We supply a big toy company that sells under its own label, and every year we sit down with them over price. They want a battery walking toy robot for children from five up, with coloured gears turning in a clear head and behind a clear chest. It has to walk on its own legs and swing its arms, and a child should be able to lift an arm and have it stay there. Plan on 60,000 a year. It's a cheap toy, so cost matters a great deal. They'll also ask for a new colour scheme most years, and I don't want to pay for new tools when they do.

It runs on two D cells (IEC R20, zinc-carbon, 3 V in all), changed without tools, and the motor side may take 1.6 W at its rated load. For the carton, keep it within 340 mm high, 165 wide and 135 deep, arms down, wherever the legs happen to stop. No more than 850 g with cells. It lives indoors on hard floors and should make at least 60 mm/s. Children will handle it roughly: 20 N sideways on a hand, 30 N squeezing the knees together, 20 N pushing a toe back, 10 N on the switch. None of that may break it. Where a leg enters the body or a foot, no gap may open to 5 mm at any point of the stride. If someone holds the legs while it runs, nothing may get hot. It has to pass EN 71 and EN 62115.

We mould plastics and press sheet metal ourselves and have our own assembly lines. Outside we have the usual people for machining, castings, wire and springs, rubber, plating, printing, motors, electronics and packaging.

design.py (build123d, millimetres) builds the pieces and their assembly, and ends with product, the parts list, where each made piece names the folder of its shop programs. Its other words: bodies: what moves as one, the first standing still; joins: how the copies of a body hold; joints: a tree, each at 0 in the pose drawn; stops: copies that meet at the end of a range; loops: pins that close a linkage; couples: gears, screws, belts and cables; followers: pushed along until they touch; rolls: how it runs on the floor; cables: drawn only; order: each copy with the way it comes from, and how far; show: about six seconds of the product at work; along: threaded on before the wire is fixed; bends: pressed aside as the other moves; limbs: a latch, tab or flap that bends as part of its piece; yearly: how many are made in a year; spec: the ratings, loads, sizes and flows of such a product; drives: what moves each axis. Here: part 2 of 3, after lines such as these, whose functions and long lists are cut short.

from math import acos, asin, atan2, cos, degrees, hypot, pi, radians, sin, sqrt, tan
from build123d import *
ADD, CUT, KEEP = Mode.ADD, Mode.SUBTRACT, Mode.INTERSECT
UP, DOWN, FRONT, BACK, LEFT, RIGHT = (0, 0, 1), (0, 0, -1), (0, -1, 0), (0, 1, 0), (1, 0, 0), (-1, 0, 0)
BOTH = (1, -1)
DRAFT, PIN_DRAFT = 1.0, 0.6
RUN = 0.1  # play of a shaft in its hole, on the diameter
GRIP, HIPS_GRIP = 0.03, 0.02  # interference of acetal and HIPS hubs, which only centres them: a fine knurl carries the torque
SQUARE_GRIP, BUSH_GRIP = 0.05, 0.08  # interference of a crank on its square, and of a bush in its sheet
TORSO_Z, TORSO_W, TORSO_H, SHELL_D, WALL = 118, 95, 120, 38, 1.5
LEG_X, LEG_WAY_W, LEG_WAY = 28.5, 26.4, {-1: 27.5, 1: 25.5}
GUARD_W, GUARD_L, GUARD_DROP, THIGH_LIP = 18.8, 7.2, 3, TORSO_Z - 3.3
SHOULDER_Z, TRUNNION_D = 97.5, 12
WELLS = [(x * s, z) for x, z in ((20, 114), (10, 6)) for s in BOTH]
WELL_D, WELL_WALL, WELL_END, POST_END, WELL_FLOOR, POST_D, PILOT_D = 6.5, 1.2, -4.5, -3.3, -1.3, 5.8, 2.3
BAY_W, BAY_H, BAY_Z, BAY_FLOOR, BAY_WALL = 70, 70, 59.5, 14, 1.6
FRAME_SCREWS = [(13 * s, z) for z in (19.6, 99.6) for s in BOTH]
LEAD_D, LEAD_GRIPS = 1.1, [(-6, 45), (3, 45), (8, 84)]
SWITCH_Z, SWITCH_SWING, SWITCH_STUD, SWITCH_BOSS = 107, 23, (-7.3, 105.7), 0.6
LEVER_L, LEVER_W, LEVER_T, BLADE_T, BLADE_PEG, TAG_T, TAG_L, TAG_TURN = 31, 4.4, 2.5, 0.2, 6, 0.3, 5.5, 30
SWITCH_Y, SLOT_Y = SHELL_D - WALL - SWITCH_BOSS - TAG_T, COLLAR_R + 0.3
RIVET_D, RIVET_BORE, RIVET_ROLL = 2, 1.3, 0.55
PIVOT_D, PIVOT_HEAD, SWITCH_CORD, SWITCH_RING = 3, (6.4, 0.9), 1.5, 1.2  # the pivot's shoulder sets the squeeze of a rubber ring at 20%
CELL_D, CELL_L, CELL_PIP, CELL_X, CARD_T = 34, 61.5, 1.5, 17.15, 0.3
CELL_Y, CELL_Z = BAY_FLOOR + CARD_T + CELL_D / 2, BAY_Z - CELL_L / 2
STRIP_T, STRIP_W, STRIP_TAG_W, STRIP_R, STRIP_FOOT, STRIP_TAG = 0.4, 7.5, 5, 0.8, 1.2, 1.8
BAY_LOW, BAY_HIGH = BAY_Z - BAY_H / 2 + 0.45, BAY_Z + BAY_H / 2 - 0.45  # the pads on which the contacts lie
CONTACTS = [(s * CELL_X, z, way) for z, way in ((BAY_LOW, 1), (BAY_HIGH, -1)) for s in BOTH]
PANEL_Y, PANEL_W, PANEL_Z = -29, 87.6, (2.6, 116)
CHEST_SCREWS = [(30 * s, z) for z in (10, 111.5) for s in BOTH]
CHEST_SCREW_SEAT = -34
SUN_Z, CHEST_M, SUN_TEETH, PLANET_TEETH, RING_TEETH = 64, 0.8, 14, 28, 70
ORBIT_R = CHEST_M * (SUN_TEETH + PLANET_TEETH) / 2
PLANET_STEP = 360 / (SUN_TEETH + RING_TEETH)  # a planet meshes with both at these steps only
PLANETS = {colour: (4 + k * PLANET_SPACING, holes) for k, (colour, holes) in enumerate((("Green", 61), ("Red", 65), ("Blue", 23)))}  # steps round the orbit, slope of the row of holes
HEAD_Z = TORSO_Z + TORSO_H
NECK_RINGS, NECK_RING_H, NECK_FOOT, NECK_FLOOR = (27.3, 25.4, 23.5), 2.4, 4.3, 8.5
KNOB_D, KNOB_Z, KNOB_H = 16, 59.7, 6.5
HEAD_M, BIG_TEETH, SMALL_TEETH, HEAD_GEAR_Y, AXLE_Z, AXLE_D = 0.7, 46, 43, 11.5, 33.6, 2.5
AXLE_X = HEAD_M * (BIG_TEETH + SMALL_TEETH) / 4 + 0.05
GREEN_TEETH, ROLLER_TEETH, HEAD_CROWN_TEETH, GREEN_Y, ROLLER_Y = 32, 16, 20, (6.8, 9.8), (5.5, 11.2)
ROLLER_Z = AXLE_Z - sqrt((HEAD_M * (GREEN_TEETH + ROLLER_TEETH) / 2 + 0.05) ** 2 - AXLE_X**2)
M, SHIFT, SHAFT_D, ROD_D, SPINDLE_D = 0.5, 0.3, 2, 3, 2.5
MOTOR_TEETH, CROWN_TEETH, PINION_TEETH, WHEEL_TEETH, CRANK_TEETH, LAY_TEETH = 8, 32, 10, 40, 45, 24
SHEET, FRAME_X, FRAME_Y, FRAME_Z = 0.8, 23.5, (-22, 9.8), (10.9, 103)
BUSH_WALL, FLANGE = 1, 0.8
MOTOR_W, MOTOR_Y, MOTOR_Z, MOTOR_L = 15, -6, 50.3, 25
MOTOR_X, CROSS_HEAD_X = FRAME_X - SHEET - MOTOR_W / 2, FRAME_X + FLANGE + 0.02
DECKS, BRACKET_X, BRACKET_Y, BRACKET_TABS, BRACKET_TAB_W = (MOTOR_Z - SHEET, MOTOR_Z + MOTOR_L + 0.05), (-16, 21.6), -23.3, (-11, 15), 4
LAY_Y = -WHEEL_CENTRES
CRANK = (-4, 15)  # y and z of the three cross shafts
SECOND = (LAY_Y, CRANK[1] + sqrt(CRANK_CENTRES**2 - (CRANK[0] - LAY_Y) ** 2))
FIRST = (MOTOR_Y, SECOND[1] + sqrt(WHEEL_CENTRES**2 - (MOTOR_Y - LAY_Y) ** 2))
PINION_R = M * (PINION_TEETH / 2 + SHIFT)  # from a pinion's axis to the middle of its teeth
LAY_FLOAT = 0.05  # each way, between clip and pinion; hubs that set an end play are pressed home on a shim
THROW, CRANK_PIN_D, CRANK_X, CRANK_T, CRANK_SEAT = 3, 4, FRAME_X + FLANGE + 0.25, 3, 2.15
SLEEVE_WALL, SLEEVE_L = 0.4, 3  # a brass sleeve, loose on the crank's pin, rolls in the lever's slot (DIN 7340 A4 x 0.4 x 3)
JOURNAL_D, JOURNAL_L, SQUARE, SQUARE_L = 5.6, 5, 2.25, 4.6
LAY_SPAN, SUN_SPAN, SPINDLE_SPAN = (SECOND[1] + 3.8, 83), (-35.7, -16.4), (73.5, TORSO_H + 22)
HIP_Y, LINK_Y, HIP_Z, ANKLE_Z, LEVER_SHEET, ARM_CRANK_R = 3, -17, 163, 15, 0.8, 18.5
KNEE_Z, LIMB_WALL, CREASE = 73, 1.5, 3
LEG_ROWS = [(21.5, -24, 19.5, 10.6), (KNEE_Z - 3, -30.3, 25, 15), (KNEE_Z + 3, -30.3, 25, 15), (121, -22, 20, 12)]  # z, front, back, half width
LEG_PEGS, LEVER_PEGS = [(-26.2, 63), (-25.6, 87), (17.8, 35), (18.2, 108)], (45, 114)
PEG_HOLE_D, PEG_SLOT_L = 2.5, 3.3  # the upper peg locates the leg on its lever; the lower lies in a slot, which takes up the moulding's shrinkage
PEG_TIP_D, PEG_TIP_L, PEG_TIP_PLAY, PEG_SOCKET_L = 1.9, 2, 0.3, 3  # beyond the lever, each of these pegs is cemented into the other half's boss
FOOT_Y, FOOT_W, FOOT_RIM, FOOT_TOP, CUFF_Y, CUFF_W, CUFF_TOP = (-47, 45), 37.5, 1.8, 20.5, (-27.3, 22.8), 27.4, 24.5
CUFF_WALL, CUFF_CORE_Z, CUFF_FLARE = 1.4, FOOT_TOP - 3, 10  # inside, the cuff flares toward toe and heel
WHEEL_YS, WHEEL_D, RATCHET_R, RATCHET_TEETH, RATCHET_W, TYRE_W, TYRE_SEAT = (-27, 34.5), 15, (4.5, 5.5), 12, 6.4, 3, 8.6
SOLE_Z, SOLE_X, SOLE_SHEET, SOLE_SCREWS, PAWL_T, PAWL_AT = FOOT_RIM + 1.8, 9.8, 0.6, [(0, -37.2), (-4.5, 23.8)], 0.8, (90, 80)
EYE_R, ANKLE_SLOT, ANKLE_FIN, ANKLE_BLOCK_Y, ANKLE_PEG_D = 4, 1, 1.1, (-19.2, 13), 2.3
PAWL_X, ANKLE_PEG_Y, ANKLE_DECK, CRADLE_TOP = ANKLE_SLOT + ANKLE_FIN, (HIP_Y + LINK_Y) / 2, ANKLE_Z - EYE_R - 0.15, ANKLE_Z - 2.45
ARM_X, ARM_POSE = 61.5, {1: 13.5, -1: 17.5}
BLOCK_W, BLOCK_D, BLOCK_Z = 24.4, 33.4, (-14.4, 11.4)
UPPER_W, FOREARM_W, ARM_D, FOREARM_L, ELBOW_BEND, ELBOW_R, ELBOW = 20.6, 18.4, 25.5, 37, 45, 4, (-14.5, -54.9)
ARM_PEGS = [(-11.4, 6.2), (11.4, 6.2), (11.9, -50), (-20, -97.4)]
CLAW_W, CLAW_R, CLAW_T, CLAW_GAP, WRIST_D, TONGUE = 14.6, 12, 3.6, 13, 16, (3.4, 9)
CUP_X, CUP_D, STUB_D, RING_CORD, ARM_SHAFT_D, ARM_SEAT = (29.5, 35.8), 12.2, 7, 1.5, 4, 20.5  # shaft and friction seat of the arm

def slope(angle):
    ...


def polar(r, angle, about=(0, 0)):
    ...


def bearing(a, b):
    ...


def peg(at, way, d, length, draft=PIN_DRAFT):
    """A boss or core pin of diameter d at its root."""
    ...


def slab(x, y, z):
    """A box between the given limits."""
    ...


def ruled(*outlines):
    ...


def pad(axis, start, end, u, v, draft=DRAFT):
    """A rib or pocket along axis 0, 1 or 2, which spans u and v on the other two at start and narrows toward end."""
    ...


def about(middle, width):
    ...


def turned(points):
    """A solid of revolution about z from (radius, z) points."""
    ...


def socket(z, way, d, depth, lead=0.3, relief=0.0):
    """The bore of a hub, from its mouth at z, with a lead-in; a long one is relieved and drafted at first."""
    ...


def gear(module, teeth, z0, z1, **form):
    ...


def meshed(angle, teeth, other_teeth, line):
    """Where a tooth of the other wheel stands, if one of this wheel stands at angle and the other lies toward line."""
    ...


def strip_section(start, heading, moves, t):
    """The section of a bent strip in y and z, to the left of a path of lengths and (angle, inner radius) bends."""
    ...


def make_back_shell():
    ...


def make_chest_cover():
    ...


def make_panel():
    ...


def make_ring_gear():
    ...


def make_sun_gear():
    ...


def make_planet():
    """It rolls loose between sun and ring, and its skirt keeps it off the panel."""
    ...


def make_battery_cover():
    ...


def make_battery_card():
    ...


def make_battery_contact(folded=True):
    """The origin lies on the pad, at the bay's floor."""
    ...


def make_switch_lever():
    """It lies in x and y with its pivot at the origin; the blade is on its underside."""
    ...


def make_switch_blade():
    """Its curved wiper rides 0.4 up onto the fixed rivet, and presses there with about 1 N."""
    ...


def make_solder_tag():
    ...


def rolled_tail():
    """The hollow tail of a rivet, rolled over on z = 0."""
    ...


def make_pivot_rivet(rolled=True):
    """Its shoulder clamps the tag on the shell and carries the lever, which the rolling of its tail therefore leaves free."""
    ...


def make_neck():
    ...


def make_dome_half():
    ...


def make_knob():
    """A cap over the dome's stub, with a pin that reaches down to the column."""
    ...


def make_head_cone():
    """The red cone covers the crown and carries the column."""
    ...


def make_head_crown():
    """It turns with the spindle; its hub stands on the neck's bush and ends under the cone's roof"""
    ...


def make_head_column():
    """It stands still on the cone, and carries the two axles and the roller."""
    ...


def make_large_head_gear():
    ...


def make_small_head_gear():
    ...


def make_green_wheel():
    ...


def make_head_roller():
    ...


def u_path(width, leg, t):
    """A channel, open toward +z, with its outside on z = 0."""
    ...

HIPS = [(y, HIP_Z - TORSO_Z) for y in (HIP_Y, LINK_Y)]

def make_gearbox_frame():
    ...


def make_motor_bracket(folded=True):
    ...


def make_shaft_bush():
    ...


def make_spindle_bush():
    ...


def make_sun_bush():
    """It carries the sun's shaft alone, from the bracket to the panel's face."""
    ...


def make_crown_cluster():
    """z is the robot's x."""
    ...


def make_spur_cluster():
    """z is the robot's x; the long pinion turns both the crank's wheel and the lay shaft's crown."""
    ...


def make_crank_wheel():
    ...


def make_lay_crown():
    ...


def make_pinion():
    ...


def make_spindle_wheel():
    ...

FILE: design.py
def make_crank():
    """Its own journal runs in the frame, and takes the shaft's square end deep enough to bear a stall."""
    with BuildPart() as crank:
        add(peg((0, 0, CRANK_T), DOWN, 11.5, CRANK_T, DRAFT))
        add(peg((THROW, 0, CRANK_T), UP, CRANK_PIN_D - 2 * SLEEVE_WALL - RUN, SLEEVE_L, 0))
        chamfer(crank.edges().sort_by(Axis.Z)[-1], 0.3)
        add(peg((0, 0, 0), DOWN, JOURNAL_D + 2.4, FLANGE))
        add(peg((0, 0, 0), DOWN, JOURNAL_D, JOURNAL_L))
        add(socket(-JOURNAL_L, 1, ROD_D - GRIP, JOURNAL_L + CRANK_SEAT - SQUARE_L + 0.2), mode=CUT)
        with BuildSketch(Plane.XY.offset(CRANK_SEAT)):
            Rectangle(SQUARE - SQUARE_GRIP, SQUARE - SQUARE_GRIP)
            Circle((ROD_D - GRIP) / 2, mode=KEEP)
        extrude(amount=-SQUARE_L, mode=CUT)
    return crank.part


HIP_SPACER_L = LEG_X - LEVER_SHEET / 2 - FRAME_X - 0.2


def make_hip_spacer():
    with BuildPart() as spacer:
        add(peg((0, 0, 0), UP, 6.5, HIP_SPACER_L))
        add(peg((0, 0, 0), UP, ROD_D + 0.4, HIP_SPACER_L), mode=CUT)
    return spacer.part


# Wire parts: diameter, length, head and tight neck (diameter, height), E-clip grooves (diameter, from, width), knurls (from, to)
CLIP_X, CRANKSHAFT_X, ARM_SHAFT_X = LEG_X + LEVER_SHEET / 2 + 0.15, CRANK_X + CRANK_SEAT, (20.6, ARM_X - ARM_SEAT)
GROOVE, SHAFT_GROOVE, ARM_GROOVE, CLIP_T = 2.4, 1.6, 3.2, 0.4  # grooves of the 1/8 inch, JIS 1.5 and DIN 6799 3.2 E-clips
CROSS_CLIP_X, FOOT_CLIP_X, LAY_CLIP_Z = FRAME_X + FLANGE + 0.3, SOLE_X + 0.3, DECKS[0] - FLANGE - LAY_FLOAT - CLIP_T
WIRES = {
    "cross_shaft": dict(d=SHAFT_D, length=2 * CROSS_CLIP_X + 1.5, head=(3.6, 0.8), grooves=[(SHAFT_GROOVE, CROSS_HEAD_X + CROSS_CLIP_X - 0.05, 0.5)], knurls=[(9.5, 16.5)]),
    "lay_shaft": dict(d=SHAFT_D, length=LAY_SPAN[1] - LAY_SPAN[0], grooves=[(SHAFT_GROOVE, LAY_CLIP_Z - 0.01 - LAY_SPAN[0], 0.45)], knurls=[(0.8, 6), (25, 31), (48.3, 52.8)]),
    "sun_shaft": dict(d=SHAFT_D, length=SUN_SPAN[1] - SUN_SPAN[0], knurls=[(1.2, 5.5), (14, 18.5)]),
    "head_spindle": dict(d=SPINDLE_D, length=SPINDLE_SPAN[1] - SPINDLE_SPAN[0], knurls=[(5.5, 10.5), (62, 68)]),
    "head_axle": dict(d=AXLE_D, length=2 * HEAD_GEAR_Y + 5.4, knurls=[(0.5, 4), (21.2, 27.9)]),
    "crankshaft": dict(d=ROD_D, length=2 * CRANKSHAFT_X, knurls=[(25, 31.5)], squares=True),
    "hip_rod": dict(d=ROD_D, length=2 * CLIP_X + 4, grooves=[(GROOVE, 1.5, 0.5), (GROOVE, 2 * CLIP_X + 2, 0.5)]),
    "arm_shaft": dict(d=ARM_SHAFT_D, length=ARM_SHAFT_X[1] - ARM_SHAFT_X[0], head=(6.4, 1.2), grooves=[(ARM_GROOVE, ARM_SHAFT_X[1] - FRAME_X + SHEET + 0.1, 0.65)], knurls=[(1, 9)]),
    "foot_pin": dict(d=ROD_D, length=2 * SOLE_X + 2.2, head=(5, 0.8), neck=(ROD_D + RUN + BUSH_GRIP, SOLE_SHEET), grooves=[(GROOVE, SOLE_X + FOOT_CLIP_X, 0.5)]),
}


def wire_profile(d, length, head=None, neck=None, **_):
    """(radius, z) from the axis round to the axis; z = 0 is under the head."""
    r, c = d / 2, 0.25
    start = [(0, -head[1]), (head[0] / 2 - c, -head[1]), (head[0] / 2, c - head[1]), (head[0] / 2, 0), (r, 0)] if head else [(0, 0), (r - c, 0), (r, c)]
    if neck:
        start[-1:] = [(neck[0] / 2, 0), (neck[0] / 2, neck[1]), (r, neck[1] + 0.15)]
    return start + [(r, length - c), (r - c, length), (0, length)]


def wire_part(name):
    sizes = WIRES[name]
    with BuildPart() as wire:
        with BuildSketch(Plane.XZ):
            Polygon(*wire_profile(**sizes), align=None)
            for d, z, width in sizes.get("grooves", []):
                with Locations((d / 2, z)):
                    Rectangle(1, width, align=Align.MIN, mode=CUT)
        revolve(axis=Axis.Z)
        if sizes.get("squares"):
            for z in (0, sizes["length"] - SQUARE_L):
                with BuildSketch(Plane.XY.offset(z)):
                    Circle(sizes["d"])
                    Rectangle(SQUARE, SQUARE, mode=CUT)
                extrude(amount=SQUARE_L, mode=CUT)
    return wire.part


def make_cross_shaft():
    return wire_part("cross_shaft")


def make_lay_shaft():
    return wire_part("lay_shaft")


def make_sun_shaft():
    return wire_part("sun_shaft")


def make_head_spindle():
    return wire_part("head_spindle")


def make_head_axle():
    return wire_part("head_axle")


def make_crankshaft():
    return wire_part("crankshaft")


def make_hip_rod():
    return wire_part("hip_rod")


def make_arm_shaft():
    return wire_part("arm_shaft")


def make_foot_pin():
    return wire_part("foot_pin")


# ---------------------------------------------------------------- legs and feet

TO_CRANK, TO_SHOULDER = bearing(HIPS[0], CRANK), bearing(HIPS[0], (0, SHOULDER_Z))
CRANK_REACH = hypot(CRANK[0] - HIP_Y, CRANK[1] - HIPS[0][1])
ARM_REACH = hypot(HIP_Y, SHOULDER_Z - HIPS[0][1]) - ARM_CRANK_R
LEG_L, STRIDE = HIP_Z - ANKLE_Z, degrees(asin(THROW / CRANK_REACH))
ARM_PIN_D = 3.5


LEVER_WEB, LEVER_FLANGE, LINK_FLANGE = 2 * EYE_R, 9.5, 3.6
LEVER_PATH = (-14, 0), 0, [14 + LEVER_WEB / 2, (90, LEVER_SHEET), LEVER_FLANGE - 2 * LEVER_SHEET]
LINK_PATH = (-EYE_R, 0), 0, [2 * EYE_R, (90, LEVER_SHEET), LINK_FLANGE - 2 * LEVER_SHEET]
LEVER_PLANES = {s: Plane((0, 0, 0), x_dir=(0, -s, 0), z_dir=(0, 0, s)) for s in BOTH}


def leg_lever(side):
    """The hip is the origin; x is the robot's y. An outward flange bears a hand that squeezes the legs together"""
    slots = [(polar(CRANK_REACH, TO_CRANK), TO_CRANK, 2 * THROW + 0.8, CRANK_PIN_D), (polar(ARM_REACH + 0.3, TO_SHOULDER), TO_SHOULDER, 2, ARM_PIN_D)]
    edge = LEVER_WEB / 2
    with BuildPart() as lever:
        extrude(LEVER_PLANES[1] * strip_section(*LEVER_PATH, LEVER_SHEET), amount=LEG_L, dir=FRONT)
        with BuildSketch(Plane.YZ.offset(edge - 1)):
            Polygon((-5, 0), (-5, 3.4), (-28, LEVER_FLANGE), (-62, LEVER_FLANGE), (9 - LEG_L, 3.4), (9 - LEG_L, 0), align=None)
        extrude(amount=5, mode=KEEP)
        with BuildSketch():
            SlotCenterPoint((0, -LEG_L / 2), (0, 0), LEVER_WEB)
            SlotCenterPoint(polar(ARM_REACH / 2, TO_SHOULDER), (0, 0), 7.6)
            Polygon((0, -8), (-edge, -8), (-edge - 5, -28), (-edge - 3, -42), (-edge, -100), (0, -100), align=None)
            for at, angle, travel, d in slots:
                with Locations(at):
                    SlotCenterToCenter(travel, d + 6, rotation=angle)
            for at, angle, travel, d in slots:
                with Locations(at):
                    SlotCenterToCenter(travel, d + RUN, rotation=angle, mode=CUT)
        extrude(amount=LEVER_SHEET)
        with Locations((0, 0), (0, -LEG_L)):
            Hole((ROD_D + RUN) / 2)
        with Locations((0, LEVER_PEGS[1] - HIP_Z)):
            Hole(PEG_HOLE_D / 2)
        with BuildSketch():
            with Locations((0, LEVER_PEGS[0] - HIP_Z)):
                SlotOverall(PEG_SLOT_L, PEG_HOLE_D, rotation=90)
        extrude(amount=LEVER_SHEET, mode=CUT)
        if side < 0:
            mirror(about=Plane.XY, mode=Mode.REPLACE)
    return lever.part


def make_left_leg_lever():
    return leg_lever(1)


def make_right_leg_lever():
    return leg_lever(-1)


def make_parallel_link():
    """It keeps the foot level. With its flange it buckles at 400 N, which is 160 N on the toe; turned end for end it fits the other leg"""
    with BuildPart() as link:
        extrude(LEVER_PLANES[1] * strip_section(*LINK_PATH, LEVER_SHEET), amount=LEG_L, dir=FRONT)
        add(slab((EYE_R - 1, 2 * EYE_R), about(-LEG_L / 2, LEG_L - 14), (0, LINK_FLANGE)), mode=KEEP)
        with BuildSketch():
            with Locations((EYE_R, -LEG_L / 2)):
                Rectangle(5.5, LEG_L, align=(Align.MAX, Align.CENTER))
            with Locations((0, 0), (0, -LEG_L)):
                Circle(EYE_R)
        extrude(amount=LEVER_SHEET)
        with Locations((0, 0), (0, -LEG_L)):
            Hole((ROD_D + RUN) / 2)
    return link.part


def leg_body(side, wall=0.0):
    """One half of the leg, or with wall the room in it, which runs out at both ends."""
    rows = [list(row) for row in LEG_ROWS]
    if wall:
        rows = [[rows[0][0] - 2, *rows[0][1:]], *rows, [rows[-1][0] + 2, *rows[-1][1:]]]
    outlines = []
    for z, front, back, half in rows:
        lean = (half - wall) * slope(CREASE)
        outlines.append([(0, front + wall, z), (side * (half - wall), front + wall + lean, z), (side * (half - wall), back - wall - lean, z), (0, back - wall, z)])
    return ruled(*outlines)


def guard_notches(side):
    """Where the torso's guards enter the top of the thigh, at its front and back"""
    return [pad(0, 0, side * (LEG_ROWS[-1][3] - LIMB_WALL), (15 * k, 30 * k), (THIGH_LIP, THIGH_LIP + 10)) for k in BOTH]


def leg_half(side):
    """The half toward +x has the sockets, the other the pegs."""
    with BuildPart() as half:
        add(leg_body(side))
        add(pad(0, 0, 20 * side, (-50, 50), (LEG_ROWS[0][0] + 0.01, LEG_ROWS[-1][0] - 0.01)), mode=KEEP)
        add(leg_body(side, LIMB_WALL), mode=CUT)
        add(guard_notches(side), mode=CUT)
        within, inward = leg_body(side, 0.7), (-side, 0, 0)
        for y, z in LEG_PEGS:
            add(peg((15 * side, y, z), inward, 4.2, 15) & within)
            add(peg((0, y, z), LEFT, 1.7, 1.1) if side < 0 else peg((0, y, z), LEFT, 1.8, 6), mode=ADD if side < 0 else CUT)
        for z in LEVER_PEGS:
            add(peg((15 * side, HIP_Y, z), inward, 4.2, 15 - LEVER_SHEET / 2) & within)
            add(pad(0, 15 * side, 1.5 * side, (HIP_Y - 9, HIP_Y), about(z, 1.2), PIN_DRAFT) & within)
            if side < 0:
                add(peg((-LEVER_SHEET / 2, HIP_Y, z), LEFT, 2.45, LEVER_SHEET - 0.05))
                add(peg((-LEVER_SHEET / 2, HIP_Y, z), LEFT, PEG_TIP_D, LEVER_SHEET + PEG_TIP_L))
            else:
                add(peg((LEVER_SHEET / 2, HIP_Y, z), LEFT, PEG_TIP_D + PEG_TIP_PLAY, PEG_SOCKET_L), mode=CUT)
    return half.part


def make_leg_half_with_pegs():
    return leg_half(-1)


def make_leg_half_with_sockets():
    return leg_half(1)


def frustum(rows):
    """A ruled solid through rows of z, front, back and half width."""
    return ruled(*[[(-w, y0, z), (w, y0, z), (w, y1, z), (-w, y1, z)] for z, y0, y1, w in rows])


BAND_RIBS, KNEE_BAND_H, ELBOW_BAND_H = (-2.1, 0, 2.1), 16.6, 15
KNEE_FACE, ELBOW_FACE = LEG_ROWS[1][1] - 2.1, ELBOW_R + ARM_D + 2.1


def band(outside, inside, profile, face, half_width):
    """A bright ring: narrow at one end, with a tall, ribbed plate at the other."""
    with BuildPart() as ring:
        add(frustum(outside))
        with BuildSketch(Plane.YZ):
            Polygon(*profile, *[(y, -z) for y, z in profile[::-1]], align=None)
        extrude(amount=20, both=True, mode=KEEP)
        for z in BAND_RIBS:
            add(peg((-half_width, face - 0.7 * face / abs(face), z), LEFT, 2.6, 2 * half_width, 0))
        add(frustum(inside), mode=CUT)
    return ring.part


def knee_inside():
    """It slides down the thigh until its upper lip seats."""
    (_, front, back, half), h = LEG_ROWS[1], KNEE_BAND_H / 2
    return [(-h - 1, front - 0.3, back + 0.3, half + 0.25), (3, front - 0.08, back + 0.08, half + 0.06), (h + 1, front + 1.05, back - 0.6, half - 0.35)]


def make_knee_band():
    (_, front, back, half), h = LEG_ROWS[1], KNEE_BAND_H / 2
    outside = [(-h, KNEE_FACE + 0.7, back + 1.6, half + 1.3), (0, KNEE_FACE, back + 2, half + 2), (3.2, KNEE_FACE + 0.1, back + 1.8, half + 1.8), (h, KNEE_FACE + 1.3, back + 1.6, half + 1.1)]
    return band(outside, knee_inside(), [(-40, h), (front + 2, h), (front + 18, 3), (40, 3)], KNEE_FACE, half + 1)


def foot_body(wall=0.0):
    with BuildPart() as body:
        add(pad(2, FOOT_RIM - bool(wall), FOOT_TOP - wall, about(0, FOOT_W - 2 * wall), (FOOT_Y[0] + wall, FOOT_Y[1] - wall), 5))
        across = body.edges().filter_by(Axis.X).group_by(Axis.Z)[-1].sort_by(Axis.Y)
        fillet(across[0], 17 - wall)
        fillet(body.edges().filter_by(Axis.X).group_by(Axis.Z)[-1].sort_by(Axis.Y)[-1], 14.5 - wall)
        fillet([e for e in body.edges() if abs(e.center().X) > 5 and e.center().Z > FOOT_RIM + 0.1], 3.6 - wall)
    return body.part


def cuff_opening():
    return pad(2, CUFF_CORE_Z, FOOT_TOP, about(0, CUFF_W - 2 * CUFF_WALL), (CUFF_Y[0] + CUFF_WALL, CUFF_Y[1] - CUFF_WALL))


def cuff_mouth():
    """The opening's upper part gives the shin room to lean at both ends of the stride"""
    inset = CUFF_WALL + (FOOT_TOP - CUFF_CORE_Z) * slope(DRAFT)
    front, back, half = CUFF_Y[0] + inset, CUFF_Y[1] - inset, CUFF_W / 2 - inset
    return frustum([(FOOT_TOP + h, front - h * slope(CUFF_FLARE), back + h * slope(CUFF_FLARE), half + h * slope(DRAFT)) for h in (0, CUFF_TOP + 1 - FOOT_TOP)])


def make_foot_shell():
    seat = SOLE_Z + SOLE_SHEET
    with BuildPart() as foot:
        add(foot_body())
        add(pad(2, FOOT_TOP - 1, CUFF_TOP, about(0, CUFF_W + 0.4), (CUFF_Y[0] - 0.2, CUFF_Y[1] + 0.2), 3))
        fillet([e for e in foot.edges() if e.center().Z > FOOT_TOP + 1 and abs(e.center().Z - CUFF_TOP) > 0.1], 1.2)
        add(foot_body(LIMB_WALL), mode=CUT)
        add([cuff_opening(), cuff_mouth()], mode=CUT)
        for x, y in SOLE_SCREWS:
            add(peg((x, y, FOOT_TOP), DOWN, 4.7, FOOT_TOP - seat) & foot_body(0.8))
            add(peg((x, y, seat), UP, 1.8, 6.8), mode=CUT)
    return foot.part


SOLE_PATH = u_path(2 * SOLE_X, ANKLE_Z + 3.6 - SOLE_Z, SOLE_SHEET)
SOLE_PLANE = Plane((0, 0, SOLE_Z), x_dir=BACK, z_dir=UP)
SOLE_INNER = SOLE_X - SOLE_SHEET - 0.15  # half the width of what goes into the channel
SOLE_PINS = [(y, WHEEL_D / 2) for y in WHEEL_YS] + [(y, ANKLE_Z) for y in (LINK_Y, HIP_Y)]


def make_sole_frame():
    """A channel that carries the wheels and the ankle's two pins"""
    y0, y1, top = WHEEL_YS[0] - 9, WHEEL_YS[1] + 6, ANKLE_Z + 3.6
    toe, heel = SOLE_SCREWS[0][1] - 2.8, WHEEL_YS[1] + 8.6
    with BuildPart() as sole:
        extrude(SOLE_PLANE * strip_section(*SOLE_PATH, SOLE_SHEET).moved(Pos(y0, 0, 0)), amount=y1 - y0, dir=BACK)
        with BuildSketch(Plane.YZ):
            Polygon((y0, 0), (y1, 0), (y1, 8), (y1 - 4, 11.5), (HIP_Y + 10, 11.5), (HIP_Y + 3, top), (LINK_Y - 3, top), (y0, 6.5), align=None)
            with Locations(SOLE_PINS):
                Circle((ROD_D + RUN) / 2, mode=CUT)
        extrude(amount=SOLE_X + 1, both=True, mode=KEEP)
        with BuildSketch(Plane.XY.offset(SOLE_Z)):
            with Locations((0, (toe + heel) / 2)):
                RectangleRounded(16, heel - toe, 1.5)
        extrude(amount=SOLE_SHEET)
        with BuildSketch(Plane.XY.offset(SOLE_Z)):
            with Locations([(0, y) for y in WHEEL_YS]):
                RectangleRounded(RATCHET_W + 2 * TYRE_W + 1.2, WHEEL_D - 0.2, 0.6)
            with Locations(SOLE_SCREWS + [(0, ANKLE_PEG_Y)]):
                Circle((ANKLE_PEG_D + RUN) / 2)
        extrude(amount=SOLE_SHEET, mode=CUT)
    return sole.part


def make_ankle_block():
    """A comb with one slot for lever and link and one for the pawls, so that no load reaches a pawl. It cradles their eyes in line with the pins"""
    deck, top, floor = ANKLE_DECK, ANKLE_Z + 3, SOLE_Z + SOLE_SHEET
    under, half, fins = deck - 1.3, SOLE_INNER, [(k - 0.5) * PAWL_X for k in range(3)]
    with BuildPart() as block:
        add(slab((-half, half), ANKLE_BLOCK_Y, (under, deck)))
        for x in fins:
            add(pad(2, deck, top, about(x, ANKLE_FIN + 0.05), ANKLE_BLOCK_Y, PIN_DRAFT))
        chamfer(block.edges().filter_by(Axis.Y).group_by(Axis.Z)[-1], 0.25)
        # Ribs on both sides of an eye, and gussets behind the outer fins
        for y in (LINK_Y + EYE_R, HIP_Y - EYE_R, HIP_Y + EYE_R):
            add(slab((fins[0], fins[-1]), about(y, 1.2), (deck, CRADLE_TOP)))
            for x, s in ((fins[0], -1), (fins[-1], 1)):
                add(ruled(*[[(x, y - t, z), (edge, y - t, z), (edge, y + t, z), (x, y + t, z)] for z, edge, t in ((deck, s * half, 0.55), (top - 1, x + s, 0.48))]))
        add([pad(2, top, ANKLE_Z - ROD_D / 2 - 0.1, (-half, half), ys) for ys in (about(HIP_Y, ROD_D + 0.3), (LINK_Y - 5, LINK_Y + ROD_D / 2 + 0.15))], mode=CUT)
        # It stands on two ribs, and a peg locates it in the sole
        add([pad(2, under, floor, about(s * (half - 1.6), 1.3), ANKLE_BLOCK_Y, PIN_DRAFT) for s in BOTH])
        add(peg((0, ANKLE_PEG_Y, under), DOWN, ANKLE_PEG_D + 0.1, under - SOLE_Z))
    return block.part


WHEEL_GATE = (2.25, 0, SOLE_INNER - 0.6)  # the floor of a notch in the hub's end, which hides the gate's stub


def make_ratchet_wheel():
    """A steep face stands on +x"""
    pitch, hub = 360 / RATCHET_TEETH, SOLE_INNER
    with BuildPart() as wheel:
        with BuildSketch():
            Polygon(*[polar(r, k * pitch) for k in range(RATCHET_TEETH) for r in RATCHET_R], align=None)
        extrude(amount=RATCHET_W / 2, both=True, taper=PIN_DRAFT)
        for way in (UP, DOWN):
            add(peg((0, 0, RATCHET_W / 2 * way[2]), way, TYRE_SEAT, TYRE_W))
            add(peg((0, 0, RATCHET_W / 2 * way[2]), way, 5.6, hub - RATCHET_W / 2))
            add(peg((0, 0, hub * way[2]), (0, 0, -way[2]), ROD_D + 0.4, hub), mode=CUT)
        add(peg(WHEEL_GATE, UP, 1.8, 1, -10), mode=CUT)
    return wheel.part


def make_tyre():
    """It is stretched 7% onto its seat"""
    with BuildPart() as tyre:
        add(peg((0, 0, 0), UP, WHEEL_D, TYRE_W, 0))
        Hole(TYRE_SEAT / 2 - 0.3)
    return tyre.part


def pawl_blade(pivot, outline):
    """The pivot is the origin; x is the robot's y."""
    with BuildPart() as blade:
        with BuildSketch():
            Circle(EYE_R)
            Polygon(*[(y - pivot[0], z - pivot[1]) for y, z in outline], align=None)
        extrude(amount=PAWL_T)
        Hole((ROD_D + 2 * RUN) / 2)
    return blade.part


def make_front_pawl():
    """It falls into the front ratchet and props it against rolling back; its tail meets a rib of the block, so that it can't fly up"""
    wheel, pivot = SOLE_PINS[0], SOLE_PINS[2]
    nose = [polar(r, PAWL_AT[0] - a, wheel) for r, a in ((7.4, 1), (RATCHET_R[0] + 0.05, 1), (RATCHET_R[0] + 0.45, 10))]
    tail = [(pivot[0] + EYE_R + 1, CRADLE_TOP + 0.7), (pivot[0] + EYE_R + 1, pivot[1])]
    return pawl_blade(pivot, [(pivot[0], pivot[1] + 2), *nose, (pivot[0] - 5.5, pivot[1] - 1.8), *tail])


def make_rear_pawl():
    """It hooks over the rear ratchet, close under the heel's roof"""
    wheel, pivot = SOLE_PINS[1], SOLE_PINS[3]
    hook = [polar(r, PAWL_AT[1] - a, wheel) for r, a in ((6.6, 1), (RATCHET_R[0] + 0.05, 1), (RATCHET_R[0] + 0.45, 10), (7, 17), (8.4, -4))]
    return pawl_blade(pivot, [(pivot[0], pivot[1] - 1.6), *hook, (pivot[0], pivot[1] + 2.4)])


# ---------------------------------------------------------------- arms

def on_forearm(along, across):
    """A point of the forearm: along it from the elbow, and across from the centre of the bend."""
    return polar(along, -90 - ELBOW_BEND, polar(across, -ELBOW_BEND, ELBOW))

def arm_body(wall=0.0):
    """The +x half of an arm, or with wall the room in it."""
    inner, outer, end = ELBOW_R + wall, ELBOW_R + ARM_D - wall, FOREARM_L - wall
    with BuildPart() as body:
        outlines = []
        for x in (0, UPPER_W / 2):
            d = x * slope(CREASE)
            a, b = inner + d, outer - d
            bend = [[(x, *polar(r, -ELBOW_BEND * f, ELBOW)) for f in (0, 0.5, 1)] for r in (a, b)]
            top, wrist = [(x, ELBOW[0] + r, BLOCK_Z[0] + 5) for r in (a - 4.5, b)], [(x, *on_forearm(end - d, r)) for r in (a, b)]
            lines = [top, wrist, *[(t, arc[0]) for t, arc in zip(top, bend)], *[(w, arc[2]) for w, arc in zip(wrist, bend)]]
            outlines.append(Wire([Edge.make_line(*line) for line in lines] + [Edge.make_three_point_arc(*arc) for arc in bend]))
        add(Solid.make_loft(outlines, ruled=True))
        with BuildSketch(Plane.XZ):  # the upper arm narrows toward the elbow
            Polygon((-1, 0), (-1, -130), (FOREARM_W / 2 - wall, -130), (FOREARM_W / 2 - wall, ELBOW[1] + 2), (UPPER_W / 2 - wall - 0.01, BLOCK_Z[0] + 5), (UPPER_W / 2 - wall - 0.01, 0), align=None)
        extrude(amount=60, both=True, mode=KEEP)
        add(pad(0, 0, BLOCK_W / 2 - wall, about(0, BLOCK_D - 2 * wall), (BLOCK_Z[0] + wall, BLOCK_Z[1] - wall), CREASE))
    return body.part


WRIST = Pos(0, *on_forearm(FOREARM_L, ELBOW_R + ARM_D / 2)) * Rot(-ELBOW_BEND, 0, 0)
ELBOW_SEAT = Pos(0, *ELBOW) * Rot(-ELBOW_BEND / 2, 0, 0)


def wrist_notch():
    return WRIST * slab(about(0, TONGUE[0] + 0.2), about(0, TONGUE[1] + 0.2), (-2, 3))


def arm_half(side, inner):
    """The half of an arm that lies toward side; an inner one has the trunnion and the pegs."""
    with BuildPart() as half:
        add(arm_body())
        add(arm_body(LIMB_WALL), mode=CUT)
        add(wrist_notch(), mode=CUT)
        within = arm_body(0.7)
        for y, z in ARM_PEGS:
            add(peg((12, y, z), RIGHT, 3.9, 12) & within)
            add(peg((0, y, z), RIGHT, 1.7, 2) if inner else peg((0, y, z), LEFT, 1.8, 5), mode=ADD if inner else CUT)
        # A tube ties both walls to the hollow trunnion, in which the shaft's head sits
        wall = BLOCK_W / 2 - LIMB_WALL
        add(peg((wall, 0, 0), RIGHT, TRUNNION_D if inner else TRUNNION_D - 1.6, wall, DRAFT))
        if inner:
            shoulder, end = ARM_X - CUP_X[1] - 0.15, ARM_X - CUP_X[0] - 2.15
            add(peg((BLOCK_W / 2, 0, 0), LEFT, TRUNNION_D, ARM_SEAT - BLOCK_W / 2, DRAFT))
            add(peg((ARM_SEAT, 0, 0), LEFT, TRUNNION_D - 0.4, shoulder - ARM_SEAT, 3))
            add(peg((shoulder, 0, 0), LEFT, STUB_D, end - shoulder))
            chamfer(half.edges().sort_by(Axis.X)[-1], 0.4)
            add(Rot(0, 90, 0) * socket(ARM_SEAT, 1, ARM_SHAFT_D - HIPS_GRIP, end), mode=CUT)
        add(peg((0, 0, 0), LEFT, 7.4, ARM_SEAT if inner else wall, DRAFT), mode=CUT)
        if side < 0:
            mirror(about=Plane.YZ, mode=Mode.REPLACE)
    return half.part


def make_left_arm_outer():
    return arm_half(1, False)


def make_left_arm_inner():
    return arm_half(-1, True)


def make_right_arm_outer():
    return arm_half(-1, False)


def make_right_arm_inner():
    return arm_half(1, True)


def make_elbow_band():
    """The centre of the elbow's bend is the origin."""
    h, w, back = ELBOW_BAND_H / 2, FOREARM_W / 2, ELBOW_R + ARM_D
    outside = [(0, ELBOW_R - 2.7, ELBOW_FACE, w + 1.8), (3.2, ELBOW_R - 2.6, ELBOW_FACE - 0.1, w + 1.7), (h, ELBOW_R - 2.5, ELBOW_FACE - 0.8, w + 1.3)]
    inside = [(0, ELBOW_R - 0.1, back + 0.1, w + 0.06), (h + 1, ELBOW_R - 4.2, back + 0.25, w + 0.2)]
    outside, inside = ([(-row[0], *row[1:]) for row in rows[:0:-1]] + rows for rows in (outside, inside))
    return band(outside, inside, [(0, 2.4), (back - 14, 2.4), (back - 1.5, h), (40, h)], ELBOW_FACE, w + 0.9)


def claw_pockets(top=0.0):
    """They core out the root, under the wrist's face"""
    return [pad(2, top, -3, (s * (TONGUE[0] / 2 + 0.3 - top * slope(DRAFT)), s * (5.6 + top * slope(DRAFT))), about(0, 7 + 2 * top * slope(DRAFT))) for s in BOTH]


def make_claw():
    """The wrist's face is z = 0, and the jaws point down."""
    centre = -2.4 - CLAW_R
    with BuildPart() as claw:
        for way, draft in ((LEFT, 2), (RIGHT, 2)):
            add(peg((0, 0, centre), way, 2 * CLAW_R, CLAW_W / 2, draft))
        add(peg((-0.8, 0, centre), LEFT, 2 * CLAW_R + 1.3, 1.6, 0))
        add(turned([(0, -0.1), (WRIST_D / 2, -0.4), (WRIST_D / 2, -2.8), (0, -3.4)]))
        for s in BOTH:
            add(peg((s * CLAW_W / 2, 0, centre), (-s, 0, 0), 2 * (CLAW_R - CLAW_T) + 0.4, CLAW_W / 2, 2), mode=CUT)
            add(pad(0, s * CLAW_W / 2, 0, about(0, CLAW_GAP + 0.5), (centre - CLAW_R - 2, centre), 2), mode=CUT)
        add(claw_pockets(), mode=CUT)
        # A flat tongue with a T head lies between the arm's halves
        add(slab(about(0, TONGUE[0]), about(0, TONGUE[1]), (-1, LIMB_WALL + 0.5)))
        add(slab(about(0, TONGUE[0]), about(0, TONGUE[1] + 4), (LIMB_WALL + 0.2, LIMB_WALL + 2.6)))
    return claw.part


def make_arm_crank():
    """z is the distance from the robot's middle; the cup squeezes a rubber ring by 23% onto the arm's stub"""
    plate = CUP_X[0] + 2
    with BuildPart() as crank:
        with BuildSketch(Plane.XY.offset(CUP_X[0])):
            Circle(CUP_D / 2)
            SlotCenterPoint((ARM_CRANK_R / 2, 0), (ARM_CRANK_R, 0), 6)
        extrude(amount=2)
        add(peg((0, 0, plate), UP, CUP_D, CUP_X[1] - plate))
        add(peg((0, 0, CUP_X[1]), DOWN, STUB_D + 2 * RING_CORD - 0.7, CUP_X[1] - plate), mode=CUT)
        chamfer(crank.edges().group_by(Axis.Z)[-1].sort_by(SortBy.RADIUS)[0], 0.4)
        add(peg((0, 0, CUP_X[0]), DOWN, 7.2, CUP_X[0] - FRAME_X - 0.15))
        add(peg((ARM_CRANK_R, 0, CUP_X[0]), DOWN, ARM_PIN_D, 3))
        add(socket(FRAME_X + 0.15, 1, ARM_SHAFT_D + 0.25, 9), mode=CUT)
    return crank.part


# ---------------------------------------------------------------- bought parts

def make_tapping_screw(d, length, head, high):
    with BuildPart() as screw:
        add(turned([(0, -length), (0.1 * d, -length), (d / 2, 0.8 * d - length), (d / 2, 0), (head / 2, 0), (head / 2, 0.55 * high), (head / 3, high), (0, high)]))
        with BuildSketch(Plane.XY.offset(high)):
            Rectangle(0.55 * head, 0.14 * head)
            Rectangle(0.14 * head, 0.55 * head)
        extrude(amount=-0.55 * high, mode=CUT)
    return screw.part


def make_e_clip(groove, outside, t):
    with BuildPart() as clip:
        with BuildSketch():
            Circle(outside / 2)
            Circle(groove / 2, mode=CUT)
            Polygon((0, 0), polar(outside, -28), polar(outside, 28), align=None, mode=CUT)
            with Locations((outside / 2, 0)):
                Rectangle(outside, 0.85 * groove, mode=CUT)
        extrude(amount=t)
    return clip.part


def make_washer(bore, outside, t):
    with BuildPart() as washer:
        add(peg((0, 0, 0), UP, outside, t, 0))
        Hole(bore / 2)
    return washer.part


def make_contact_rivet():
    """A half-hollow rivet (DIN 6791) as set: its tail is rolled over on z = 0, and its round head is the switch's fixed contact."""
    grip = WALL + TAG_T
    with BuildPart() as rivet:
        with BuildSketch(Plane.XZ):
            with BuildLine():
                Polyline((0, -grip - 1), (0, -1), (RIVET_BORE / 2, -1), (RIVET_BORE / 2, 0), (RIVET_D / 2, 0), (RIVET_D / 2, -grip), (RIVET_D, -grip))
                TangentArc((0, -grip - 1), (RIVET_D, -grip), tangent=(1, 0))
            make_face()
        revolve(axis=Axis.Z)
        add(rolled_tail())
    return rivet.part


def make_crank_sleeve():
    """A tubular rivet, left unset; its flange is captive between crank and lever."""
    with BuildPart() as sleeve:
        add([peg((0, 0, 0), UP, CRANK_PIN_D + 2, SLEEVE_WALL, 0), peg((0, 0, 0), UP, CRANK_PIN_D, SLEEVE_WALL + SLEEVE_L, 0)])
        Hole(CRANK_PIN_D / 2 - SLEEVE_WALL)
    return sleeve.part


def make_o_ring(bore, cord):
    with BuildPart() as ring:
        Torus((bore + cord) / 2, cord / 2)
    return ring.part


def make_cell():
    with BuildPart() as cell:
        add(peg((0, 0, 0), UP, CELL_D, CELL_L - CELL_PIP, 0))
        fillet(cell.edges().filter_by(GeomType.CIRCLE), 0.8)
        add(peg((0, 0, CELL_L), DOWN, 9, CELL_PIP, 0))
    return cell.part


FUSE_PITCH, FUSE_WIRE, FUSE_RISE = 5, 0.5, 6


def make_fuse():
    """A radial PTC whose legs are bent outward, along x, to the tags of the two upper contacts"""
    with BuildPart() as fuse:
        add(peg((0, -1.5, FUSE_RISE), BACK, 7.4, 3, 0))
        fillet(fuse.edges().filter_by(GeomType.CIRCLE), 1)
        for s in BOTH:
            with BuildLine(Plane.XZ):
                FilletPolyline((s * FUSE_PITCH / 2, FUSE_RISE), (s * FUSE_PITCH / 2, 0), (s * (CELL_X + 1), 0), radius=1)
            with BuildSketch(Plane.XY.offset(FUSE_RISE)):
                with Locations((s * FUSE_PITCH / 2, 0)):
                    Circle(FUSE_WIRE / 2)
            sweep()
    return fuse.part


LUG_X, LUG_Z, LUG_YS = 9.8, 22.5, (-4, 4)


def make_motor():
    """A 130 can: its front face is z = 0, its shaft points along +z, and its lugs stand on the flat toward +x."""
    with BuildPart() as can:
        with BuildSketch():
            Circle(10)
            Rectangle(MOTOR_W, 20, mode=KEEP)
        extrude(amount=-MOTOR_L)
        add([peg((0, 0, 0), UP, 6, 1.6, 0), peg((0, 0, -MOTOR_L), DOWN, 10, 2, 0)])
        add([slab((7, LUG_X), about(y, 0.4), about(-LUG_Z, 2)) for y in LUG_YS])
        add(peg((0, 0, 2), DOWN, SHAFT_D + 0.05, 28, 0), mode=CUT)
        add(peg((0, 0, -3), DOWN, 13, 17, 0), mode=CUT)
    return can.part


def make_motor_rotor():
    with BuildPart() as rotor:
        add(peg((0, 0, 9.5), DOWN, SHAFT_D, 35.3, 0))
        add(peg((0, 0, 9.5), DOWN, SHAFT_D + 0.015, 6.5, 0))  # knurled end
        add(peg((0, 0, -3.1), DOWN, 12.4, 16.8, 0))
    return rotor.part


MOTOR_PINION_D, MOTOR_PINION_L = 5, 5


def make_motor_pinion():
    with BuildPart() as pinion:
        add(gear(M, MOTOR_TEETH, 0, MOTOR_PINION_L, shift=SHIFT, addendum=MOTOR_PINION_D / 2 / M - MOTOR_TEETH / 2 - SHIFT, thinner=0.08))
        add(socket(MOTOR_PINION_L, -1, SHAFT_D, MOTOR_PINION_L, 0.15), mode=CUT)
    return pinion.part


# ---------------------------------------------------------------- where things stand

TORSO, HEAD = Pos(0, 0, TORSO_Z), Pos(0, 0, HEAD_Z)


def along_x(x, yz, angle=0.0, way=1):
    """z of the piece points along x, and its x stands at angle from the robot's y toward z."""
    return Plane((x, *yz), x_dir=(0, *polar(1, angle)), z_dir=(way, 0, 0)).location


def along_y(y, xz, angle=0.0, way=-1):
    """z of the piece points along y, and its x stands at angle from the robot's x toward z."""
    u, v = polar(1, angle)
    return Plane((xz[0], y, xz[1]), x_dir=(u, 0, v), z_dir=(0, way, 0)).location


def nearest(angle, teeth, wanted):
    """The angle, whole teeth from the given one, that lies nearest to the one wanted."""
    return angle + round((wanted - angle) * teeth / 360) * 360 / teeth


def planet_place(colour):
    steps, holes = PLANETS[colour]
    orbit = steps * PLANET_STEP
    turn = meshed(180 / SUN_TEETH, SUN_TEETH, PLANET_TEETH, orbit)
    return TORSO * along_y(PANEL_Y, polar(ORBIT_R, orbit, (0, SUN_Z)), nearest(turn, PLANET_TEETH, holes))


def arm_place(side):
    return TORSO * Pos(side * ARM_X, 0, SHOULDER_Z) * Rot(ARM_POSE[side], 0, 0)


def leg_place(side):
    return Pos(side * LEG_X, 0, 0)


SECOND_TURN = 90
FIRST_TURN = meshed(SECOND_TURN, WHEEL_TEETH, PINION_TEETH, bearing(SECOND, FIRST))
CRANK_WHEEL_TURN = meshed(SECOND_TURN, PINION_TEETH, CRANK_TEETH, bearing(SECOND, CRANK))
MOTOR_TURN = 180 + (nearest(FIRST_TURN, CROWN_TEETH, 90) - 90) * CROWN_TEETH / MOTOR_TEETH
GREEN_TURN = meshed(-90, ROLLER_TEETH, GREEN_TEETH, bearing((0, ROLLER_Z), (AXLE_X, AXLE_Z)))
SMALL_TURN = 40
BIG_TURN = nearest(meshed(SMALL_TURN, SMALL_TEETH, BIG_TEETH, 180), BIG_TEETH, 52)
MOTOR_PLACE = TORSO * Pos(MOTOR_X, MOTOR_Y, MOTOR_Z) * Rot(0, 180, 0)
LEVER_PLACE = TORSO * along_y(SWITCH_Y - BLADE_T, (0, SWITCH_Z), -SWITCH_SWING)
TAG_Y = BAY_FLOOR - BAY_WALL - STRIP_R + 0.2  # the face of a contact's tag that looks at the bay
FUSE_AT = (0, TAG_Y + FUSE_WIRE / 2 + 0.02, BAY_HIGH + STRIP_R + 0.6)
CRANK_PLACES = [TORSO * along_x(s * CRANK_X, CRANK, TO_CRANK + 90 - 90 * s, s) for s in BOTH]
SHAFT_BUSHES = [
    *[along_x(s * FRAME_X, at, 0, s) for s in BOTH for at in (FIRST, SECOND)],
    Pos(0, LAY_Y, DECKS[0]) * Rot(180, 0, 0), Pos(0, LAY_Y, DECKS[1] + SHEET),
]
FOOT_PINS = [(side, at) for side in BOTH for at in SOLE_PINS]
FOOT_WHEELS = [(side, at, angle) for side in BOTH for at, angle in zip(SOLE_PINS, PAWL_AT)]

if __name__ == "__main__":
    planet, dome_half, large_gear, small_gear = make_planet(), make_dome_half(), make_large_head_gear(), make_small_head_gear()
    lay_crown, pinion, crank, arm_crank, cross_shaft = make_lay_crown(), make_pinion(), make_crank(), make_arm_crank(), make_cross_shaft()
    head_axle, hip_rod, arm_shaft, foot_pin = make_head_axle(), make_hip_rod(), make_arm_shaft(), make_foot_pin()
    link, hip_spacer, ankle_block, crank_sleeve = make_parallel_link(), make_hip_spacer(), make_ankle_block(), make_crank_sleeve()
    peg_half, socket_half, knee_band, foot_shell = make_leg_half_with_pegs(), make_leg_half_with_sockets(), make_knee_band(), make_foot_shell()
    sole, wheel, tyre, front_pawl, rear_pawl = make_sole_frame(), make_ratchet_wheel(), make_tyre(), make_front_pawl(), make_rear_pawl()
    claw, elbow_band, contact, tag, cell, o_ring = make_claw(), make_elbow_band(), make_battery_contact(), make_solder_tag(), make_cell(), make_o_ring(STUB_D, RING_CORD)
    body_screw, chest_screw, sole_screw = make_tapping_screw(2.9, 9.5, 5.5, 2.4), make_tapping_screw(2.2, 9.5, 4.2, 1.8), make_tapping_screw(2.2, 6.5, 4.2, 1.8)
    clip = make_e_clip(GROOVE, 5.8, CLIP_T)
    shaft_bush, spindle_bush, small_clip, arm_clip = make_shaft_bush(), make_spindle_bush(), make_e_clip(SHAFT_GROOVE, 4, CLIP_T), make_e_clip(ARM_GROOVE, 7, 0.6)
    switch_at = (0, SWITCH_Z)
    assembly = Compound(children=[
        TORSO * make_back_shell(),  # Back shell-1
        TORSO * make_chest_cover(),  # Chest cover-1
        TORSO * make_panel(),  # Panel-1
        TORSO * along_y(PANEL_Y, (0, SUN_Z)) * make_ring_gear(),  # Ring gear-1
        TORSO * along_y(PANEL_Y, (0, SUN_Z), 180 / SUN_TEETH) * make_sun_gear(),  # Sun gear-1
        TORSO * along_y(PANEL_Y - 0.03, (0, SUN_Z)) * make_washer(2.2, 5, 0.3),  # Sun washer-1
        planet_place("Green") * planet,  # Green planet-1
        planet_place("Red") * planet,  # Red planet-1
        planet_place("Blue") * planet,  # Blue planet-1
        *[TORSO * along_y(WELL_FLOOR, at, 0, 1) * body_screw for at in WELLS],  # Body screw
        *[TORSO * along_y(CHEST_SCREW_SEAT, at, 30) * chest_screw for at in CHEST_SCREWS],  # Chest screw
        *[TORSO * along_y(FRAME_Y[1] - SHEET, at) * body_screw for at in FRAME_SCREWS],  # Frame screw

        TORSO * make_battery_cover(),  # Battery cover-1
        TORSO * along_y(BAY_FLOOR, (0, BAY_Z), 0, 1) * make_battery_card(),  # Battery card-1
        *[TORSO * Pos(x, BAY_FLOOR, z) * Rot(0, 90 - 90 * way, 0) * contact for x, z, way in CONTACTS],  # Battery contact
        TORSO * Pos(CELL_X, CELL_Y, CELL_Z) * cell,  # Cell-1
        TORSO * Pos(-CELL_X, CELL_Y, CELL_Z + CELL_L) * Rot(180, 0, 0) * cell,  # Cell-2
        LEVER_PLACE * make_switch_lever(),  # Switch lever-1
        TORSO * along_y(SWITCH_Y, switch_at, -SWITCH_SWING) * make_switch_blade(),  # Switch blade-1
        TORSO * along_y(SWITCH_Y + TAG_T, switch_at, TAG_TURN) * tag,  # Solder tag-1
        TORSO * along_y(SHELL_D - WALL, SWITCH_STUD) * tag,  # Solder tag-2
        TORSO * along_y(SWITCH_Y - BLADE_T - LEVER_T - SWITCH_RING / 2, switch_at) * make_o_ring(PIVOT_D, SWITCH_CORD),  # Switch ring-1
        TORSO * along_y(SHELL_D, switch_at, 0, 1) * make_pivot_rivet(),  # Pivot rivet-1
        TORSO * along_y(SHELL_D, SWITCH_STUD, 0, 1) * make_contact_rivet(),  # Contact rivet-1
        TORSO * Pos(*FUSE_AT) * make_fuse(),  # Fuse-1

        HEAD * make_neck(),  # Neck-1
        *[HEAD * Rot(0, 0, angle) * dome_half for angle in (0, 180)],  # Dome half
        HEAD * Pos(0, 0, KNOB_Z) * make_knob(),  # Knob-1
        HEAD * make_head_cone(),  # Head cone-1
        HEAD * make_head_crown(),  # Head crown-1
        HEAD * make_head_column(),  # Head column-1
        *[HEAD * along_y(-WIRES["head_axle"]["length"] / 2, (s * AXLE_X, AXLE_Z), 0, 1) * head_axle for s in BOTH],  # Head axle
        HEAD * along_y(-HEAD_GEAR_Y, (-AXLE_X, AXLE_Z), BIG_TURN) * large_gear,  # Yellow head gear-1
        HEAD * along_y(HEAD_GEAR_Y, (-AXLE_X, AXLE_Z), BIG_TURN, 1) * large_gear,  # Light blue head gear-1
        HEAD * along_y(-HEAD_GEAR_Y, (AXLE_X, AXLE_Z), SMALL_TURN) * small_gear,  # Dark blue head gear-1
        HEAD * along_y(HEAD_GEAR_Y, (AXLE_X, AXLE_Z), SMALL_TURN, 1) * small_gear,  # Red head gear-1
        HEAD * along_y(GREEN_Y[0], (AXLE_X, AXLE_Z), GREEN_TURN, 1) * make_green_wheel(),  # Green wheel-1
        HEAD * along_y(ROLLER_Y[0], (0, ROLLER_Z), -90, 1) * make_head_roller(),  # Head roller-1
        TORSO * Pos(0, 0, SPINDLE_SPAN[0]) * make_head_spindle(),  # Head spindle-1
        TORSO * Pos(0, 0, DECKS[1] + 3.2) * Rot(0, 0, meshed(90, PINION_TEETH, WHEEL_TEETH, 90)) * make_spindle_wheel(),  # Spindle wheel-1

        TORSO * make_gearbox_frame(),  # Gearbox frame-1
        TORSO * make_motor_bracket(),  # Motor bracket-1
        *[TORSO * at * shaft_bush for at in SHAFT_BUSHES],  # Shaft bush
        TORSO * along_y(BRACKET_Y, (0, SUN_Z)) * make_sun_bush(),  # Sun bush-1
        TORSO * Pos(0, 0, DECKS[1] + SHEET) * spindle_bush,  # Spindle bush-1
        HEAD * Pos(0, 0, NECK_FLOOR) * spindle_bush,  # Spindle bush-2
        MOTOR_PLACE * make_motor(),  # Motor-1
        MOTOR_PLACE * make_motor_rotor(),  # Motor rotor-1
        TORSO * Pos(MOTOR_X, MOTOR_Y, MOTOR_Z - 8.4) * Rot(0, 0, MOTOR_TURN) * make_motor_pinion(),  # Motor pinion-1
        *[TORSO * along_x(CROSS_HEAD_X, at, 0, -1) * cross_shaft for at in (FIRST, SECOND)],  # Cross shaft
        *[TORSO * along_x(-CROSS_CLIP_X, at, -90, -1) * small_clip for at in (FIRST, SECOND)],  # Cross clip
        TORSO * along_x(0, FIRST, FIRST_TURN) * make_crown_cluster(),  # Crown cluster-1
        TORSO * along_x(0, SECOND, SECOND_TURN) * make_spur_cluster(),  # Spur cluster-1
        TORSO * along_x(2.6, CRANK, CRANK_WHEEL_TURN) * make_crank_wheel(),  # Crank wheel-1
        TORSO * along_x(-CRANKSHAFT_X, CRANK, TO_CRANK) * make_crankshaft(),  # Crankshaft-1
        *[at * crank for at in CRANK_PLACES],  # Crank
        *[at * Pos(THROW, 0, CRANK_T) * crank_sleeve for at in CRANK_PLACES],  # Crank sleeve
        TORSO * Pos(0, LAY_Y, LAY_SPAN[0]) * make_lay_shaft(),  # Lay shaft-1
        TORSO * Pos(0, LAY_Y, SECOND[1] + PINION_R) * Rot(180, 0, 0) * lay_crown,  # Lay crown-1
        TORSO * Pos(0, LAY_Y, SUN_Z - PINION_R) * lay_crown,  # Lay crown-2
        TORSO * Pos(0, LAY_Y, LAY_CLIP_Z) * small_clip,  # Lay clip-1
        TORSO * Pos(0, LAY_Y, DECKS[1] + SHEET + FLANGE + LAY_FLOAT) * Rot(0, 0, 90) * pinion,  # Pinion-1
        TORSO * along_y(BRACKET_Y + SHEET + 0.15, (0, SUN_Z), -90, 1) * pinion,  # Pinion-2
        TORSO * along_y(SUN_SPAN[0], (0, SUN_Z), 0, 1) * make_sun_shaft(),  # Sun shaft-1

        *[TORSO * along_x(-CLIP_X - 2, at) * hip_rod for at in HIPS],  # Hip rod
        *[TORSO * along_x(s * (FRAME_X + 0.1), at, 0, s) * hip_spacer for s in BOTH for at in HIPS],  # Hip spacer
        *[TORSO * along_x(s * (CLIP_X + 0.05), at, -90, s) * clip for s in BOTH for at in HIPS],  # Hip clip
        along_x(LEG_X - LEVER_SHEET / 2, (HIP_Y, HIP_Z)) * make_left_leg_lever(),  # Left leg lever-1
        along_x(LEVER_SHEET / 2 - LEG_X, (HIP_Y, HIP_Z)) * make_right_leg_lever(),  # Right leg lever-1
        *[along_x(s * (LEG_X - LEVER_SHEET / 2), (LINK_Y, z), 0, s) * link for s, z in zip(BOTH, (HIP_Z, ANKLE_Z))],  # Parallel link
        *[leg_place(s) * peg_half for s in BOTH],  # Leg half with pegs
        *[leg_place(s) * socket_half for s in BOTH],  # Leg half with sockets
        *[leg_place(s) * Pos(0, 0, KNEE_Z) * knee_band for s in BOTH],  # Knee band
        *[leg_place(s) * foot_shell for s in BOTH],  # Foot shell
        *[leg_place(s) * sole for s in BOTH],  # Sole frame
        *[leg_place(s) * Pos(x, y, SOLE_Z) * Rot(180, 0, 0) * sole_screw for s in BOTH for x, y in SOLE_SCREWS],  # Sole screw
        *[leg_place(s) * along_x(-SOLE_X, at) * foot_pin for s, at in FOOT_PINS],  # Foot pin
        *[leg_place(s) * along_x(FOOT_CLIP_X + 0.05, at, -90) * clip for s, at in FOOT_PINS],  # Foot clip
        *[leg_place(s) * along_x(0, at, angle) * wheel for s, at, angle in FOOT_WHEELS],  # Ratchet wheel
        *[leg_place(s) * along_x(k * RATCHET_W / 2, at, 0, k) * tyre for s, at, _ in FOOT_WHEELS for k in BOTH],  # Tyre
        *[leg_place(s) * along_x(PAWL_X - PAWL_T / 2, SOLE_PINS[2]) * front_pawl for s in BOTH],  # Front pawl
        *[leg_place(s) * along_x(PAWL_X - PAWL_T / 2, SOLE_PINS[3]) * rear_pawl for s in BOTH],  # Rear pawl
        *[leg_place(s) * ankle_block for s in BOTH],  # Ankle block

        arm_place(1) * make_left_arm_outer(),  # Left arm outer-1
        arm_place(1) * make_left_arm_inner(),  # Left arm inner-1
        arm_place(-1) * make_right_arm_outer(),  # Right arm outer-1
        arm_place(-1) * make_right_arm_inner(),  # Right arm inner-1
        *[arm_place(s) * ELBOW_SEAT * elbow_band for s in BOTH],  # Elbow band
        *[arm_place(s) * WRIST * claw for s in BOTH],  # Claw
        *[TORSO * along_x(s * ARM_SHAFT_X[1], (0, SHOULDER_Z), 0, -s) * arm_shaft for s in BOTH],  # Arm shaft
        *[TORSO * along_x(0, (0, SHOULDER_Z), TO_SHOULDER + 180, s) * arm_crank for s in BOTH],  # Arm crank
        *[TORSO * along_x(s * (CUP_X[1] - 2), (0, SHOULDER_Z)) * o_ring for s in BOTH],  # Friction ring
        *[TORSO * along_x(s * (FRAME_X - SHEET - 0.125), (0, SHOULDER_Z), 0, -s) * arm_clip for s in BOTH],  # Arm clip
    ])


# ---------------------------------------------------------------- the product

def made(name, material, finish, folder=None, **more):
    return {name: {"folder": folder or name.lower().replace(" ", "_"), "material": material, "finish": finish, **more}}


def copies(name, *numbers):
    return [f"{name}-{n}" for n in numbers]


def hinge(name, on, moves, at, axis, **more):
    return {"name": name, "type": "hinge", "on": on, "moves": moves, "at": list(at), "axis": list(axis), **more}


def couple(follows, drive, ratio, follower, driver, **more):
    return {"follows": follows, "drive": drive, "ratio": ratio, "between": [follower, driver], **more}


def put(names, way=None, travel=None, **more):
    return {"put": [names] if isinstance(names, str) else names, **({"from": list(way), "travel": travel} if way else {}), **more}


def in_torso(x, y, z):
    return [x, y, z + TORSO_Z]


def lead(colour, *points):
    return {"d": LEAD_D, "finish": f"{colour} plastic", "through": [["torso", in_torso(*at), list(way)] for at, way in points]}


RED, YELLOW, BLUE, DARK_BLUE, LIGHT_BLUE, GREEN = (f"{c} plastic" for c in ("#e8290e", "#e6c414", "#0c86bc", "#24479a", "#68a8c4", "#4fc472"))
WHITE, BLACK, ACETAL, WIRE, STEEL = "#f2ead8 plastic", "#161412 plastic", "acetal (POM)", "cold-heading steel C10C", "steel DC01"
MOTOR = "130 can motor 3 V 1.6 W, 1 mN m at 6000 rpm, with metal bushes and a knurled shaft end"
SIDES = {"left": (1, 1), "right": (-1, 2)}  # sign of x, and the number of that side's copies
CLIP = {"material": "spring steel", "finish": "blackened steel", "flexible": True}
LEAD_Y = (FRAME_Y[1] + BAY_FLOOR - BAY_WALL) / 2

pieces = {
    **made("Back shell", "HIPS", BLUE), **made("Chest cover", "PS", "clear"), **made("Panel", "HIPS", YELLOW),
    **made("Ring gear", "HIPS", DARK_BLUE), **made("Sun gear", "HIPS", DARK_BLUE),
    **made("Green planet", "HIPS", GREEN, "planet"), **made("Red planet", "HIPS", RED, "planet"), **made("Blue planet", "HIPS", LIGHT_BLUE, "planet"),
    **made("Battery cover", "PP", WHITE), **made("Battery card", "card", "card"),
    **made("Battery contact", "phosphor bronze", "phosphor bronze", flexible=True, set=True), **made("Pivot rivet", "brass C260", "brass", set=True),
    **made("Switch lever", "ABS", RED), **made("Switch blade", "phosphor bronze", "phosphor bronze", flexible=True), **made("Solder tag", "brass C260", "brass"),
    **made("Neck", "ABS", "chrome"), **made("Dome half", "PS", "clear"), **made("Knob", "HIPS", RED),
    **made("Head cone", "HIPS", RED), **made("Head column", "HIPS", RED),
    **made("Yellow head gear", "HIPS", YELLOW, "large_head_gear"), **made("Light blue head gear", "HIPS", LIGHT_BLUE, "large_head_gear"),
    **made("Dark blue head gear", "HIPS", DARK_BLUE, "small_head_gear"), **made("Red head gear", "HIPS", RED, "small_head_gear"),
